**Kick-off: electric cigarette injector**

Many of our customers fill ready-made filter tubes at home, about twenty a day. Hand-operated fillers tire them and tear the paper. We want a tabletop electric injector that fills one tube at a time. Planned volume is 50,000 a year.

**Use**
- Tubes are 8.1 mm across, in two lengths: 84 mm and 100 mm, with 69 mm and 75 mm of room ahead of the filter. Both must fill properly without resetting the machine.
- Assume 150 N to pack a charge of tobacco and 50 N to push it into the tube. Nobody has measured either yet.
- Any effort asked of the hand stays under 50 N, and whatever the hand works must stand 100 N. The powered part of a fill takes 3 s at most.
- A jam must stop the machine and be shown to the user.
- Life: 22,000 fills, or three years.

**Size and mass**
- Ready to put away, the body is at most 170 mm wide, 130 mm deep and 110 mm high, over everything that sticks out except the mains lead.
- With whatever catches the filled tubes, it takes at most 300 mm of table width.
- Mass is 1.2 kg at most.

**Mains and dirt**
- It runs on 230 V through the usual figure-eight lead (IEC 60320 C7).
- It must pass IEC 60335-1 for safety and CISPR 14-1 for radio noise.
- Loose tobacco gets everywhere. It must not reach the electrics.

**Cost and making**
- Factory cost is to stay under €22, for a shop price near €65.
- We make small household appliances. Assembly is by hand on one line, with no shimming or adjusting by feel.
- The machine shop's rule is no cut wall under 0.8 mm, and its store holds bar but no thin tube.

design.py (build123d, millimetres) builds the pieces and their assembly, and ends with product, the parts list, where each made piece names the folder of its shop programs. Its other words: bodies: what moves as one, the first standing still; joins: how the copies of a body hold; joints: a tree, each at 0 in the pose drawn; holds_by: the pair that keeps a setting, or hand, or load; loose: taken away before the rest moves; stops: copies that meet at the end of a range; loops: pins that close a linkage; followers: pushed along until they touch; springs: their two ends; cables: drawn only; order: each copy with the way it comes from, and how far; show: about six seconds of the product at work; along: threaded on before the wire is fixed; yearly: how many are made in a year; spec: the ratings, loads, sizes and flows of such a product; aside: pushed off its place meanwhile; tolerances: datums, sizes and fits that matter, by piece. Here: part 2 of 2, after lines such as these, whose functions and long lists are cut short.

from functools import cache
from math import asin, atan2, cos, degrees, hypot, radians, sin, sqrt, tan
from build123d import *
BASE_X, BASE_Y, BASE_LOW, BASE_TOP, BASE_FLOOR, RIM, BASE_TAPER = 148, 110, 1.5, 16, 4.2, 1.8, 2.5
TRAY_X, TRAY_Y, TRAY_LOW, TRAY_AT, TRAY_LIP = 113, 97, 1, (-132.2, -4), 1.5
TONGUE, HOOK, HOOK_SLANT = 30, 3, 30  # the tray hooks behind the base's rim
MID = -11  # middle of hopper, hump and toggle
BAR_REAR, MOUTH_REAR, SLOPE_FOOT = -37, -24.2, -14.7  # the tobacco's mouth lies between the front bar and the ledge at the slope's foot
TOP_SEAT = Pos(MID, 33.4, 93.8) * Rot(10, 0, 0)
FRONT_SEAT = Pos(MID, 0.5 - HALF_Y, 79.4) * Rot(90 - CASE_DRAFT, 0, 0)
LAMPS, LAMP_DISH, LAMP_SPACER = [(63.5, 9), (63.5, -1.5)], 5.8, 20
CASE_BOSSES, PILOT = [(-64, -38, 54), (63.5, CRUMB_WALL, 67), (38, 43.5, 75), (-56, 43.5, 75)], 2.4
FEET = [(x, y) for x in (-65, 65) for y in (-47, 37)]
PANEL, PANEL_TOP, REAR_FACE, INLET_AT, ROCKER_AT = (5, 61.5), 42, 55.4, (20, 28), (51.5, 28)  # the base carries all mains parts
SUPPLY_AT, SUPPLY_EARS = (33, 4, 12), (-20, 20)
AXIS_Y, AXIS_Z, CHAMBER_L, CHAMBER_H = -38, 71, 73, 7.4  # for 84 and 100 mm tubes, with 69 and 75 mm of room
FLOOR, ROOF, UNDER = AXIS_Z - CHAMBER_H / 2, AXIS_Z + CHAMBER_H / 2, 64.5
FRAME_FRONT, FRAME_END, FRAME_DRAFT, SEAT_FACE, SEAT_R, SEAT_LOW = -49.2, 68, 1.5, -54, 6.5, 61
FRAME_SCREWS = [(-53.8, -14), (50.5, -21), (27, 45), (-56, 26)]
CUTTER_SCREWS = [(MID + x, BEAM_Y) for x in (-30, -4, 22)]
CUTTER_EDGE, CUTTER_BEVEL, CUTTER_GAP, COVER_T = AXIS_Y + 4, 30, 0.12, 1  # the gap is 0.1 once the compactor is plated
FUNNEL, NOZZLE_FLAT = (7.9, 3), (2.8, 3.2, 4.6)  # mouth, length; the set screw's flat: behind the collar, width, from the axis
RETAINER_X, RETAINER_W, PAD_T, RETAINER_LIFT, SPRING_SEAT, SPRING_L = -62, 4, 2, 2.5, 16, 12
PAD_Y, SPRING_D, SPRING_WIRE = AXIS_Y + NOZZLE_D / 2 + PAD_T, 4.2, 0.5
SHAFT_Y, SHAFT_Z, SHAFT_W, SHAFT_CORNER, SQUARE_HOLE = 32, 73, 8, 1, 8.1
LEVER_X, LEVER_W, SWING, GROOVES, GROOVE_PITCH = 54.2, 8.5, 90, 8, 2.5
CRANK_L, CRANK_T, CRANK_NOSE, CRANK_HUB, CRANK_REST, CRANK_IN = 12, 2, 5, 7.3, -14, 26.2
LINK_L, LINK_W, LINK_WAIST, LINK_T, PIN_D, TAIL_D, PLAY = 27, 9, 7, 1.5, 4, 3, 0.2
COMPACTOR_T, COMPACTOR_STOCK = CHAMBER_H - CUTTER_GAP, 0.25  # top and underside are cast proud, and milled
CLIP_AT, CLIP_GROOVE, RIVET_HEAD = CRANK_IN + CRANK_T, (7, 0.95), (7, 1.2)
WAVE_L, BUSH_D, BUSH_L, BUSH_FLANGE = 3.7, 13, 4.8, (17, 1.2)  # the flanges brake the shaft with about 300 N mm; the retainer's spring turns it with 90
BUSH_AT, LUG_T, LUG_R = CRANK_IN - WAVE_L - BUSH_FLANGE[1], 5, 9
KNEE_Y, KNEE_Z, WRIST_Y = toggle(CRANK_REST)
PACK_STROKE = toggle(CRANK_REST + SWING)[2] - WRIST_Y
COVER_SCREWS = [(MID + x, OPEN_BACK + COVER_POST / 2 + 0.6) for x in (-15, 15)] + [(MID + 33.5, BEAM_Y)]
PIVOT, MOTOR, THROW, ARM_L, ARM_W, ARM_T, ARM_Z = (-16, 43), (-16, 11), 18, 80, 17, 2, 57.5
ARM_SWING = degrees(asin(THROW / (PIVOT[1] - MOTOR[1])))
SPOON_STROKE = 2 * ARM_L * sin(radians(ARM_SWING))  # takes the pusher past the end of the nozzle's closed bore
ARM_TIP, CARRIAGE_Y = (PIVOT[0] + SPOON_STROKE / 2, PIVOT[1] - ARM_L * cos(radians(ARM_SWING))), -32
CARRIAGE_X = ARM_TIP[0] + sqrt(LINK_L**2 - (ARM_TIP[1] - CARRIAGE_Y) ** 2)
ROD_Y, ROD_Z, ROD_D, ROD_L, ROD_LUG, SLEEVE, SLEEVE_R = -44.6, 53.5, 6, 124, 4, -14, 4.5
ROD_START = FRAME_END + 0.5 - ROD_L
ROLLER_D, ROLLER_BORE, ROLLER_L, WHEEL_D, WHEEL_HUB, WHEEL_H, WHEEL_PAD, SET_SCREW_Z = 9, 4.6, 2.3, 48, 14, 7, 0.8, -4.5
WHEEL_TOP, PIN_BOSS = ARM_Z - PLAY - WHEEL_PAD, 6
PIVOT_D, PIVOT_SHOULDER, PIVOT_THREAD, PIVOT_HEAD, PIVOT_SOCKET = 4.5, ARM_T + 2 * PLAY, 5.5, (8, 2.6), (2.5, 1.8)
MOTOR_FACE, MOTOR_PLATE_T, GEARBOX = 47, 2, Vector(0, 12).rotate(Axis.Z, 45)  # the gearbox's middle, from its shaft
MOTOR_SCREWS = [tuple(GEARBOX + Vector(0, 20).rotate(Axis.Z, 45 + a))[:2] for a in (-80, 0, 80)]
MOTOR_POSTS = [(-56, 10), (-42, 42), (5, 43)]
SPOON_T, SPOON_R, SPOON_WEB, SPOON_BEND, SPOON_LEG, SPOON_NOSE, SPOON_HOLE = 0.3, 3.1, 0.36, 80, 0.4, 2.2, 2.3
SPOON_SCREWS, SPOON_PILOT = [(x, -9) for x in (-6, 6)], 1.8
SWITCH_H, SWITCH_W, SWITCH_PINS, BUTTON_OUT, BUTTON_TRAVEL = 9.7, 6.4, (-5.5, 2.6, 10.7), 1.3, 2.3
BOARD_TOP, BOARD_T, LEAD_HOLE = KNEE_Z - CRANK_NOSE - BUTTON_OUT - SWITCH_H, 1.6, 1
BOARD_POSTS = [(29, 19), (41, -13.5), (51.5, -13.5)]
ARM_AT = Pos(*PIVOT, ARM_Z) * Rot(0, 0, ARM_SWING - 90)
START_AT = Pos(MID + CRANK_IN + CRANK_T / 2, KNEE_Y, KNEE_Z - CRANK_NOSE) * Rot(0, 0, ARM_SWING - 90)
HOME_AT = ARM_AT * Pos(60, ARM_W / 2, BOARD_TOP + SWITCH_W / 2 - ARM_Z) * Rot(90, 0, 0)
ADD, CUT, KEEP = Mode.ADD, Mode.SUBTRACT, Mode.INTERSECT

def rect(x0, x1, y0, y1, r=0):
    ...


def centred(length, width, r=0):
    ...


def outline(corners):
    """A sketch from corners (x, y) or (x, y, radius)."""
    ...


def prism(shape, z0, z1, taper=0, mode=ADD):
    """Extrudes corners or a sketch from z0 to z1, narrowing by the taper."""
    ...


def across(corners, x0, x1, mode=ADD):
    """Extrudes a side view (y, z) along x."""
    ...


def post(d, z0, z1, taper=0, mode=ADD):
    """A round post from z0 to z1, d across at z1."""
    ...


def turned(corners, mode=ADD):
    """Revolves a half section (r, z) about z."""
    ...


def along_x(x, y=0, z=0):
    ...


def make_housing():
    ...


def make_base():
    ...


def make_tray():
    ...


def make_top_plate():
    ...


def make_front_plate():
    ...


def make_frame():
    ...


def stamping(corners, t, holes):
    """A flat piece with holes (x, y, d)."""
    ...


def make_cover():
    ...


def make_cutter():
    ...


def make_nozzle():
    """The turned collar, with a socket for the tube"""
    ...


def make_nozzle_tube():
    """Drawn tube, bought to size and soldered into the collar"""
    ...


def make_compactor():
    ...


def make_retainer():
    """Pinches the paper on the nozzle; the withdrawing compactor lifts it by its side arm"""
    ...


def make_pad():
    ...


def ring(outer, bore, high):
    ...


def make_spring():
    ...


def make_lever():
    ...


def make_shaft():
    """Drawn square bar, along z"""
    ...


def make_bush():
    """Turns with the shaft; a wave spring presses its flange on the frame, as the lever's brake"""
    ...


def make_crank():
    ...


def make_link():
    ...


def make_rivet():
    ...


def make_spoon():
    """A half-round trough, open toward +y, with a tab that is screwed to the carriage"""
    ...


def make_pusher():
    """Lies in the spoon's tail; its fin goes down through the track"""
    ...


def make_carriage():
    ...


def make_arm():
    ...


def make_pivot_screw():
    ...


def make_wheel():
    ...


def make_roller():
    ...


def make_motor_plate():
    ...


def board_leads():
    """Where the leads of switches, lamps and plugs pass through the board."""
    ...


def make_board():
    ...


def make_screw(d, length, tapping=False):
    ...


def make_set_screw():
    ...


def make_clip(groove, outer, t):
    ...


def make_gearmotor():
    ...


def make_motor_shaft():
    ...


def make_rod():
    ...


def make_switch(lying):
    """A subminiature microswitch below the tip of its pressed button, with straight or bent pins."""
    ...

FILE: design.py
def make_button():
    with BuildPart() as button:
        across(rect(-2, 2, -5, 0, 0.3), -1, 1)
    return button.part


def make_lamp():
    with BuildPart() as lamp:
        turned([(0, 0), (1.9, 0), (1.9, 1), (1.5, 1), (1.5, 5.3, 1.45), (0, 5.3)])
        with GridLocations(0, 2.54, 1, 2):
            prism(centred(0.5, 0.5), 0, -LAMP_SPACER - BOARD_T - 1.2)
    return lamp.part

def make_spacer():
    with BuildPart() as spacer:
        post(4.5, 0, LAMP_SPACER)
        with GridLocations(0, 2.54, 1, 2):
            post(0.8, 0, LAMP_SPACER, mode=CUT)
    return spacer.part


def snap_in(bezel, body, deep):
    """A panel part with two sprung barbs, and two tags."""
    with BuildPart() as part:
        prism(centred(*bezel, 1), 0, 2)
        prism(centred(*body), 0, -deep)
        for sign in (-1, 1):
            across([(sign * body[1] / 2, -2.2), (sign * (body[1] / 2 + 0.55), -2.2), (sign * body[1] / 2, -7)], -3, 3)
        with GridLocations(7, 0, 2, 1):
            prism(centred(0.8, 4.8), -deep, -deep - 6)
    return part.part


def make_rocker():
    with BuildPart() as rocker:
        add(snap_in((21, 15), (19, 12.7), 11))
        extrude(Plane.XZ * outline([(-8.3, 2), (8.3, 2), (8.3, 5.1), (0, 3.2), (-8.3, 2.6)]), 5, both=True)
    return rocker.part


def make_inlet():
    """IEC 60320 C8: pins of 2.36 at 8.6 centres."""
    with BuildPart() as inlet:
        add(snap_in((24, 15), (20, 11.8), 15))
        prism(centred(8.6, 5.4), 2, -13.5, mode=CUT)
        with GridLocations(8.6, 0, 2, 1):
            post(8.2, 2, -13.5, mode=CUT)
            post(2.36, -13.5, -1)
    return inlet.part


def make_supply():
    with BuildPart() as supply:
        prism(centred(53, 28, 2), 0, 24)
        add(stamping(centred(12, 48, 3), 2.5, [(0, y, 3.4) for y in SUPPLY_EARS]))
        with GridLocations(58, 8, 2, 2):
            prism(centred(5, 2.8), 12, 12.8)
    return supply.part


def make_foot():
    with BuildPart() as foot:
        turned([(0, -3), (4.2, -3), (5, 0), (0, 0)])
    return foot.part


if __name__ == "__main__":
    FLIP, SIDE = Rot(180, 0, 0), Plane.YZ.location  # SIDE stands a flat piece across x
    screw, tapper, link, crank, pin, bush = make_screw(3, 6), make_screw(2.9, 9.5, True), make_link(), make_crank(), make_rivet(), make_bush()
    clip, lamp, button, pivot, set_screw = make_clip(7, 14, 0.9), make_lamp(), make_button(), make_pivot_screw(), make_set_screw()
    ends = [Pos(MID, SHAFT_Y, SHAFT_Z) * Rot(0, 90 * sign, 90 - 90 * sign) for sign in (-1, 1)]
    link_tilt = degrees(atan2(AXIS_Z - KNEE_Z, WRIST_Y - KNEE_Y))
    rod_turn = degrees(atan2(CARRIAGE_Y - ARM_TIP[1], CARRIAGE_X - ARM_TIP[0]))
    wheel_at, carriage_at = Pos(*MOTOR, WHEEL_TOP) * Rot(0, 0, ARM_SWING), Pos(CARRIAGE_X, AXIS_Y, AXIS_Z)
    rear = lambda x, z: Pos(x, REAR_FACE, z) * Rot(-90, 0, 0)
    assembly = Compound(children=[
        Location() * make_housing(),  # Housing-1
        Location() * make_base(),  # Base-1
        Pos(*TRAY_AT) * make_tray(),  # Tray-1
        TOP_SEAT * make_top_plate(),  # Top plate-1
        FRONT_SEAT * make_front_plate(),  # Front plate-1
        Location() * make_frame(),  # Frame-1
        Pos(MID, 0, ROOF) * make_cover(),  # Guide cover-1
        Pos(MID, 0, ROOF) * make_cutter(),  # Cutter-1
        Pos(SEAT_FACE, AXIS_Y, AXIS_Z) * Rot(0, -90, 0) * make_nozzle(),  # Nozzle-1
        Pos(SEAT_FACE, AXIS_Y, AXIS_Z) * Rot(0, -90, 0) * make_nozzle_tube(),  # Nozzle tube-1
        Pos(MID, AXIS_Y, AXIS_Z) * make_compactor(),  # Compactor-1
        Pos(RETAINER_X, PAD_Y, AXIS_Z) * make_retainer(),  # Retainer-1
        Pos(RETAINER_X, PAD_Y, AXIS_Z) * Rot(90, 0, 0) * make_pad(),  # Retainer pad-1
        Pos(RETAINER_X, SPRING_SEAT, AXIS_Z) * Rot(90, 0, 0) * make_spring(),  # Retainer spring-1
        Pos(LEVER_X + LEVER_W / 2, SHAFT_Y, SHAFT_Z) * SIDE * make_lever(),  # Lever-1
        along_x(MID, SHAFT_Y, SHAFT_Z) * make_shaft(),  # Shaft-1
        Pos(LEVER_X, SHAFT_Y, SHAFT_Z - SHAFT_W / 2) * FLIP * make_screw(3, 14),  # Lever screw-1
        *[end * Pos(0, 0, BUSH_AT) * bush for end in ends],  # Bush
        *[end * Pos(0, 0, CRANK_IN - WAVE_L) * ring(16, 11, WAVE_L) for end in ends],  # Wave washer
        *[end * Pos(0, 0, CLIP_AT) * clip for end in ends],  # Shaft clip
        *[Pos(MID + x, SHAFT_Y, SHAFT_Z) * SIDE * crank for x in (-CLIP_AT, CRANK_IN)],  # Crank
        *[Pos(MID + x, KNEE_Y, KNEE_Z) * SIDE * Rot(0, 0, link_tilt) * link for x in (-CLIP_AT - PLAY - LINK_T, CLIP_AT + PLAY)],  # Link
        Pos(*ARM_TIP, ARM_Z - PLAY - LINK_T) * Rot(0, 0, rod_turn) * link,  # Link-3
        *[Pos(MID + sign * CLIP_AT, KNEE_Y, KNEE_Z) * Rot(0, 90 * sign, 0) * pin for sign in (-1, 1)],  # Rivet
        Pos(*ARM_TIP, ARM_Z) * FLIP * pin,  # Rivet-3
        Pos(CARRIAGE_X, CARRIAGE_Y, ARM_Z) * FLIP * pin,  # Rivet-4
        along_x(ROD_START, ROD_Y, ROD_Z) * make_rod(),  # Guide rod-1
        carriage_at * make_carriage(),  # Carriage-1
        carriage_at * make_pusher(),  # Pusher-1
        carriage_at * make_spoon(),  # Spoon-1
        *[carriage_at * Pos(x, -SPOON_R - SPOON_T, z) * Rot(90, 0, 0) * make_screw(2.2, 9.5, True) for x, z in SPOON_SCREWS],  # Spoon screw

        ARM_AT * make_arm(),  # Slotted arm-1
        Pos(*PIVOT, ARM_Z + ARM_T + PLAY) * FLIP * pivot,  # Pivot screw-1

        wheel_at * make_wheel(),  # Crank wheel-1
        wheel_at * Pos(THROW, 0, WHEEL_PAD) * pivot,  # Pivot screw-2
        wheel_at * Pos(THROW, 0, WHEEL_PAD) * make_roller(),  # Roller-1
        wheel_at * Pos(0, -6.5, SET_SCREW_Z) * Rot(90, 0, 0) * set_screw,  # Set screw-1
        Pos(SEAT_FACE + NOZZLE_FLAT[0], AXIS_Y, AXIS_Z - NOZZLE_FLAT[2] - 4) * FLIP * set_screw,  # Set screw-2
        Pos(0, 0, MOTOR_FACE) * make_motor_plate(),  # Motor plate-1
        Pos(*MOTOR, MOTOR_FACE) * make_gearmotor(),  # Gearmotor-1
        Pos(*MOTOR, MOTOR_FACE) * Rot(0, 0, ARM_SWING) * make_motor_shaft(),  # Motor shaft-1
        *[Pos(x, y, ROOF + COVER_T) * screw for x, y in CUTTER_SCREWS + COVER_SCREWS],  # Screw
        *[Pos(MOTOR[0] + x, MOTOR[1] + y, MOTOR_FACE + MOTOR_PLATE_T) * screw for x, y in MOTOR_SCREWS],  # Screw
        *[Pos(x, y, MOTOR_FACE) * FLIP * screw for x, y in MOTOR_POSTS],  # Screw
        *[Pos(x, y, BOARD_TOP - BOARD_T) * FLIP * screw for x, y in BOARD_POSTS],  # Screw
        Pos(0, 0, BOARD_TOP - BOARD_T) * make_board(),  # Board-1
        START_AT * make_switch(False),  # Start switch-1
        START_AT * button,  # Start button-1
        HOME_AT * make_switch(True),  # Home switch-1
        HOME_AT * button,  # Home button-1
        *[Pos(x, y, BOARD_TOP) * make_spacer() for x, y in LAMPS],  # Lamp spacer
        Pos(*LAMPS[0], BOARD_TOP + LAMP_SPACER) * lamp,  # Green lamp-1
        Pos(*LAMPS[1], BOARD_TOP + LAMP_SPACER) * lamp,  # Red lamp-1
        rear(*INLET_AT) * make_inlet(),  # Mains inlet-1
        rear(*ROCKER_AT) * Rot(0, 0, 90) * make_rocker(),  # Rocker switch-1
        Pos(*SUPPLY_AT) * make_supply(),  # Power supply-1
        *[Pos(x, y, UNDER) * FLIP * tapper for x, y in FRAME_SCREWS],  # Tapping screw
        *[Pos(x, y, z - 2) * FLIP * tapper for x, y, z in CASE_BOSSES],  # Tapping screw
        *[Pos(*SUPPLY_AT) * Pos(0, y, 2.5) * tapper for y in SUPPLY_EARS],  # Tapping screw
        *[Pos(x, y, 3) * make_foot() for x, y in FEET],  # Foot
    ])


def made(name, material, finish, **more):
    return {name: {"folder": name.lower().replace(" ", "_"), "material": material, "finish": finish, **more}}


def copies(name, first, last):
    return [f"{name}-{k}" for k in range(first, last + 1)]


def put(names, way, travel=30):
    return {"put": [names] if isinstance(names, str) else names, "from": way, "travel": travel}


def group(name, first, *steps):
    return {"group": name, "steps": [{"put": first}, *steps]}


def wire(colour, d, *points):
    return {"d": d, "finish": f"{colour} plastic", "through": [["frame", list(at), list(way)] for at, way in points]}


X, Y, Z, NX, NY, NZ = (1, 0, 0), (0, 1, 0), (0, 0, 1), (-1, 0, 0), (0, -1, 0), (0, 0, -1)
UNHOOK = (-sin(radians(HOOK_SLANT)), 0, cos(radians(HOOK_SLANT)))
LINK_X, BOARD_LOW, LEADS = CLIP_AT + PLAY + LINK_T / 2, BOARD_TOP - BOARD_T, board_leads()
CRANK_PIN = (MOTOR[0] + THROW * cos(radians(ARM_SWING)), MOTOR[1] + THROW * sin(radians(ARM_SWING)), ARM_Z + 1)
GEARMOTOR = "flat DC gearmotor 48 x 38 mm, shaft cut to 9 mm, 24 V 15 W, 40 rpm idle, 2.2 N m at 0.64 A, stalls at 1.2 A, steel gears for 3 N m short-time, suppressed by two chokes and 4.7 nF from each brush to the can"
MICROSWITCH, OVERTRAVEL = "long-travel subminiature microswitch 0.1 A, 1.5 N, closes at 0.8 of 3.2 mm, ", 3.2 - BUTTON_TRAVEL
supply_tag = lambda x, y: (SUPPLY_AT[0] + 31.5 * x, SUPPLY_AT[1] + 4 * y, SUPPLY_AT[2] + 12.4)
inlet_tag = lambda x: (INLET_AT[0] + 3.5 * x, REAR_FACE - 21, INLET_AT[1])
rocker_tag = lambda z: (ROCKER_AT[0], REAR_FACE - 17, ROCKER_AT[1] + 3.5 * z)
motor_tag = lambda x: (MOTOR[0] + GEARBOX.X + 12 * x, MOTOR[1] + GEARBOX.Y - 1.5, MOTOR_FACE - 40)

product = {
    "name": "Electric cigarette tube injector",
    "yearly": 50000,
    "pieces": {
        **made("Housing", "ABS V0", "#232124 plastic"),
        **made("Base", "ABS V0", "#232124 plastic"),
        **made("Tray", "ABS", "#0e0d0f plastic"),
        **made("Top plate", "aluminium 1050-H14", "polished aluminium"),
        **made("Front plate", "aluminium 1050-H14", "aluminium"),
        **made("Frame", "aluminium A380", "aluminium"),
        **made("Guide cover", "stainless steel 430", "stainless steel"),
        **made("Cutter", "stainless steel 420", "stainless steel"),
        **made("Nozzle", "brass C360", "brass"),
        **made("Compactor", "zinc", "nickel"),
        **made("Retainer", "PA6", "black plastic"),
        **made("Retainer pad", "rubber NBR", "#77777a rubber"),
        **made("Retainer spring", "stainless steel 304", "stainless steel"),
        **made("Lever", "zinc", "chrome"),
        **made("Shaft", "steel C45", "zinc steel"),
        **made("Bush", "acetal (POM)", "black plastic"),
        **made("Crank", "steel C45", "zinc steel"),
        **made("Link", "steel DC01", "zinc steel"),
        **made("Rivet", "cold-heading steel C10C", "zinc steel", set=True),
        **made("Carriage", "zinc", "zinc"),
        **made("Pusher", "acetal (POM)", "white plastic"),
        **made("Spoon", "stainless spring steel 301", "stainless steel"),
        **made("Slotted arm", "steel C45", "zinc steel"),
        **made("Pivot screw", "cold-heading steel C10C", "zinc steel", threads=[{"male": True, "d": 3, "pitch": 0.5, "from": [0, 0, -0.5], "to": [0, 0, -PIVOT_THREAD]}]),
        **made("Crank wheel", "zinc", "zinc"),
        **made("Roller", "alloy steel 42CrMo4", "steel"),
        **made("Motor plate", "galvanised steel DX51D", "zinc steel"),
        **made("Board", "FR4", "green plastic"),
        "Screw": {"bought": "ISO7045 M3x6"},  # with a locking patch
        "Lever screw": {"bought": "ISO7045 M3x14"},
        "Set screw": {"bought": "ISO4026 M3x4"},
        "Tapping screw": {"bought": "TAPPING 2.9x9.5"},
        "Spoon screw": {"bought": "TAPPING 2.2x9.5"},
        "Wave washer": {"bought": "crest-to-crest wave spring 11 x 16, free height 5.4, 90 N at 3.7", "finish": "steel", "material": "spring steel", "grams": 0.6},
        "Shaft clip": {"bought": "DIN6799 7"},
        "Guide rod": {"bought": "hardened and ground shaft 6 h6 x 124", "finish": "steel", "material": "steel", "grams": 27},
        "Nozzle tube": {"bought": "drawn brass tube 7.9 x 0.25, 16 long, one end cut at 45 degrees", "finish": "brass", "material": "brass", "grams": 0.6},
        "Foot": {"bought": "FOOT 10x3"},
        "Gearmotor": {"bought": GEARMOTOR, "finish": "zinc steel", "material": "steel", "grams": 190,
                      "threads": [{"male": False, "d": 3, "pitch": 0.5, "from": [x, y, 0], "to": [x, y, -6]} for x, y in MOTOR_SCREWS]},
        "Motor shaft": {"bought": GEARMOTOR, "finish": "steel", "material": "steel", "grams": 3},
        "Start switch": {"bought": MICROSWITCH + "straight pins", "finish": "black plastic", "material": "PBT", "grams": 2},
        "Start button": {"bought": MICROSWITCH + "straight pins", "finish": "red plastic", "material": "PBT", "grams": 0.1},
        "Home switch": {"bought": MICROSWITCH + "bent pins", "finish": "black plastic", "material": "PBT", "grams": 2},
        "Home button": {"bought": MICROSWITCH + "bent pins", "finish": "red plastic", "material": "PBT", "grams": 0.1},
        "Green lamp": {"bought": "green 3 mm LED, 2 V 10 mA, long leads", "finish": "#2f8a3c plastic", "material": "epoxy", "grams": 0.3},
        "Red lamp": {"bought": "red 3 mm LED, 2 V 10 mA, long leads", "finish": "#b01e28 plastic", "material": "epoxy", "grams": 0.3},
        "Lamp spacer": {"bought": "nylon spacer for a 3 mm LED, 4.5 x 20", "finish": "black plastic", "material": "PA6", "grams": 0.3},
        "Mains inlet": {"bought": "IEC C8 snap-in mains inlet 250 V 2.5 A", "finish": "black plastic", "material": "PA6", "grams": 5},
        "Rocker switch": {"bought": "SWITCH rocker"},
        "Power supply": {"bought": "potted class II power supply 230 V to 24 V 20 W with fuse and thermal cut-out", "finish": "black plastic", "material": "PBT", "grams": 65},
    },
    "bodies": {
        "frame": ["Frame-1"],
        "lever": ["Lever-1", "Shaft-1", "Lever screw-1", *copies("Crank", 1, 2), *copies("Rivet", 1, 2), *copies("Shaft clip", 1, 2),
                  *copies("Bush", 1, 2), *copies("Wave washer", 1, 2)],
        "left link": ["Link-1"],
        "right link": ["Link-2"],
        "compactor": ["Compactor-1"],
        "retainer": ["Retainer-1", "Retainer pad-1"],
        "wheel": ["Crank wheel-1", "Motor shaft-1", "Set screw-1", "Pivot screw-2", "Roller-1"],  # the roller also spins on its pin
        "arm": ["Slotted arm-1", "Rivet-3"],
        "rod": ["Link-3"],
        "carriage": ["Carriage-1", "Pusher-1", "Spoon-1", "Rivet-4", *copies("Spoon screw", 1, 2)],
        "start button": ["Start button-1"],
        "home button": ["Home button-1"],
        "tray": ["Tray-1"],
    },
    "joins": [
        ["Top plate-1", "Housing-1", "glue"], ["Front plate-1", "Housing-1", "glue"], ["Retainer pad-1", "Retainer-1", "glue"],
        ["Nozzle tube-1", "Nozzle-1", "solder"],
        ["Rivet-1", "Crank-1", "stake"], ["Rivet-2", "Crank-2", "stake"], ["Rivet-3", "Slotted arm-1", "stake"], ["Rivet-4", "Carriage-1", "stake"],
        ["Pivot screw-1", "Frame-1", "glue"], ["Pivot screw-2", "Crank wheel-1", "glue"],  # threadlocker
        ["Lever screw-1", "Lever-1", "glue"], ["Set screw-1", "Crank wheel-1", "glue"],
        ["Mains inlet-1", "Base-1", "snap"], ["Rocker switch-1", "Base-1", "snap"],
        *[[name, "Board-1", "solder"] for name in ("Start switch-1", "Home switch-1", "Green lamp-1", "Red lamp-1")],
        *[[name, "Base-1", "glue"] for name in copies("Foot", 1, 4)],
    ],
    "joints": [
        {"name": "lever", "type": "hinge", "on": "frame", "moves": "lever", "at": [MID, SHAFT_Y, SHAFT_Z], "axis": NX, "range": [0, SWING], "holds_by": ["Bush-1", "Frame-1"]},
        {"name": "left knee", "type": "hinge", "on": "lever", "moves": "left link", "at": [MID - LINK_X, KNEE_Y, KNEE_Z], "axis": X},
        {"name": "right knee", "type": "hinge", "on": "lever", "moves": "right link", "at": [MID + LINK_X, KNEE_Y, KNEE_Z], "axis": X},
        {"name": "compactor", "type": "slide", "on": "frame", "moves": "compactor", "at": [MID, AXIS_Y + 10, AXIS_Z], "axis": Y},
        {"name": "retainer", "type": "slide", "on": "frame", "moves": "retainer", "at": [RETAINER_X, -10, AXIS_Z], "axis": Y, "range": [0, 3.6]},
        {"name": "motor", "type": "hinge", "on": "frame", "moves": "wheel", "at": [*MOTOR, MOTOR_FACE], "axis": Z},
        {"name": "arm", "type": "hinge", "on": "frame", "moves": "arm", "at": [*PIVOT, ARM_Z + 1], "axis": Z},
        {"name": "rod", "type": "hinge", "on": "arm", "moves": "rod", "at": [*ARM_TIP, ARM_Z - 1], "axis": Z},
        {"name": "spoon", "type": "slide", "on": "frame", "moves": "carriage", "at": [CARRIAGE_X, ROD_Y, ROD_Z], "axis": NX},
        {"name": "start", "type": "slide", "on": "frame", "moves": "start button", "at": START_AT.position, "axis": Z, "range": [-OVERTRAVEL, BUTTON_TRAVEL]},
        {"name": "home", "type": "slide", "on": "frame", "moves": "home button", "at": HOME_AT.position, "axis": HOME_AT.z_axis.direction, "range": [-OVERTRAVEL, BUTTON_TRAVEL]},
        {"name": "tray", "type": "slide", "on": "frame", "moves": "tray", "at": [*TRAY_AT, BASE_TOP], "axis": UNHOOK, "range": [0, 30], "loose": True},
    ],
    "stops": [
        {"joint": "lever", "at": 0, "between": ["Lever-1", "Housing-1"]},
        {"joint": "lever", "at": SWING, "between": ["Crank-2", "Frame-1"]},
    ],
    "loops": [
        {"between": ["left link", "compactor"], "at": [MID - LINK_X, WRIST_Y, AXIS_Z], "axis": X},
        {"between": ["right link", "compactor"], "at": [MID + LINK_X, WRIST_Y, AXIS_Z], "axis": X},
        {"between": ["arm", "wheel"], "type": "slot", "at": CRANK_PIN, "axis": Z, "along": ARM_AT.x_axis.direction},
        {"between": ["rod", "carriage"], "at": [CARRIAGE_X, CARRIAGE_Y, ARM_Z - 1], "axis": Z},
    ],
    "followers": [
        {"joint": "retainer", "between": ["Retainer-1", "Compactor-1"], "toward": -1},
        {"joint": "start", "between": ["Start button-1", "Crank-2"], "toward": 1},
        {"joint": "home", "between": ["Home button-1", "Slotted arm-1"], "toward": 1},
    ],
    "springs": [{"copy": "Retainer spring-1", "from": ["frame", [RETAINER_X, SPRING_SEAT, AXIS_Z]], "to": ["retainer", [RETAINER_X, SPRING_SEAT - SPRING_L, AXIS_Z]]}],
    "cables": [  # the mains leads are short and sleeved (class II); the 24 V leads plug into the board's underside
        wire("brown", 2.4, (inlet_tag(1), NY), ((38, 30, 31), X), (rocker_tag(1), Y)),
        wire("brown", 2.4, (rocker_tag(-1), NY), ((67, 20, 24.4), NY), (supply_tag(1, 1), NX)),
        wire("blue", 2.4, (inlet_tag(-1), NY), ((40, 24, 38), X), ((67, 6, 37), NY), (supply_tag(1, -1), NX)),
        # the supply's leads reach their plug with the base off; the slack lies between supply and crumb wall
        wire("red", 1.4, (supply_tag(-1, 1), Z), ((2, -6, 35), NY), ((28, -14, 21), X), ((52, -14, 31), Z), ((34, 8, 43), Y), ((*LEADS["supply"][1], BOARD_LOW), Z)),
        wire("black", 1.4, (supply_tag(-1, -1), Z), ((-4, -9, 30), NY), ((28, -18, 21), X), ((56, -16, 33), Z), ((38, 8, 43), Y), ((*LEADS["supply"][0], BOARD_LOW), Z)),
        wire("red", 1.4, ((*LEADS["motor"][1], BOARD_LOW), NZ), ((3, 22, 34), NZ), ((-4, 12, 7), NX), (motor_tag(1), Y)),
        wire("black", 1.4, ((*LEADS["motor"][0], BOARD_LOW), NZ), ((2.5, 16, 36), NZ), ((-16, -1, 7), NX), (motor_tag(-1), Y)),
    ],
    "order": [
        {"put": ["Frame-1"]},
        {"put": ["Bush-1"], "path": [[-6, 0, 0], [0, 0, 30]]},
        {"put": ["Bush-2"], "path": [[6, 0, 0], [0, 0, 30]]},
        put("Compactor-1", Z),
        group("left toggle", ["Crank-1"], put("Link-1", NX), put("Rivet-1", NX)),
        group("right toggle", ["Crank-2"], put("Link-2", X), put("Rivet-2", X)),
        {"put": ["@left toggle"], "path": [[-3.9, 0, 0], [0, 0, 30]]},
        {"put": ["@right toggle"], "path": [[3.9, 0, 0], [0, 0, 30]]},
        put(copies("Wave washer", 1, 2), Z), put("Shaft-1", X, 100), put(copies("Shaft clip", 1, 2), Z),
        group("arm", ["Slotted arm-1"], put("Link-3", NZ), put("Rivet-3", NZ), put("Carriage-1", Z), put("Rivet-4", NZ)),
        put("@arm", NZ), put("Pivot screw-1", NZ), put("Guide rod-1", X, 130),  # food-grade grease on pivots, roller and slot, a dry PTFE film on the rod; none on the bushes or in the chamber
        group("spoon", ["Pusher-1"], put("Spoon-1", NY)),
        put("@spoon", Z), put(copies("Spoon screw", 1, 2), NY),
        put(["Guide cover-1", "Cutter-1"], Z), put(copies("Screw", 1, 6), Z),
        group("motor", ["Gearmotor-1", "Motor shaft-1"], put("Motor plate-1", Z), put(copies("Screw", 7, 9), Z), put("Crank wheel-1", Z),
              put("Set screw-1", (sin(radians(ARM_SWING)), -cos(radians(ARM_SWING)), 0)), put("Roller-1", Z), put("Pivot screw-2", Z)),
        group("board", ["Board-1"], put(["Start switch-1", "Start button-1"], Z), put(["Home switch-1", "Home button-1"], Z),
              put(copies("Lamp spacer", 1, 2), Z), put(["Green lamp-1", "Red lamp-1"], Z)),
        put("@board", NZ, 40), put(copies("Screw", 13, 15), NZ),
        put("@motor", NZ), put(copies("Screw", 10, 12), NZ),
        group("retainer", ["Retainer-1"], put("Retainer pad-1", NY), put("Retainer spring-1", Y)),
        put("@retainer", Z),  # last, with the frame upright: the housing then keeps it in
        put("Housing-1", Z, 90), put(copies("Tapping screw", 1, 4), NZ, 70),
        put("Lever-1", Z, 40), put("Lever screw-1", NZ, 80),
        group("nozzle", ["Nozzle-1"], put("Nozzle tube-1", NX)),
        {**put("@nozzle", NX), "aside": {"Retainer pad-1": [0, RETAINER_LIFT, 0], "Retainer-1": [0, RETAINER_LIFT, 0]}},  # with the lever up
        put("Set screw-2", NZ, 80),
        group("base", ["Base-1"], put("Power supply-1", Z), put(copies("Tapping screw", 9, 10), Z),
              put(["Mains inlet-1", "Rocker switch-1"], Y), put(copies("Foot", 1, 4), NZ)),
        put("@base", NZ, 80), put(copies("Tapping screw", 5, 8), NZ, 80),
        put("Top plate-1", Z), put("Front plate-1", NY),
        put("Tray-1", UNHOOK),
    ],
    "show": [
        {"move": {"lever": SWING}, "seconds": 1.3},
        {"light": True, "seconds": 0.6},  # green stays lit while the power is on, and red lights only in a jam
        {"move": {"lever": 0}, "seconds": 1.3},
        {"move": {"motor": -360}, "seconds": 1.7, "steady": True},
        {"move": {"lever": SWING}, "seconds": 1},
    ],
    "tolerances": {  # what sets the cutter's gap: the guide's floor from the cutter's seat, and the compactor's top from its underside
        "Frame": {"datums": [[MID, FRAME_FRONT + 1.4, ROOF]], "features": [{"at": [MID, MOUTH_REAR, FLOOR], "place": 0.05}]},
        "Compactor": {"datums": [[0, 4, -COMPACTOR_T / 2]], "features": [{"at": [0, 4, COMPACTOR_T / 2], "place": 0.02}]},
    },
    "spec": {
        "size": [None, 110, 95], "volts": 230, "watts": 18,
        "work": [{"drive": "lever", "by": "hand", "out": "compactor", "travel": PACK_STROKE, "newtons": 150},
                 {"drive": "motor", "by": "motor", "out": "spoon", "travel": SPOON_STROKE, "newtons": 50, "rated": 2200}],  # going in; the bare spoon comes back with 15 N at most
        "loads": [{"joint": "lever", "newtons": 100}, {"joint": "motor", "newton_metres": 2.2}],
    },
}
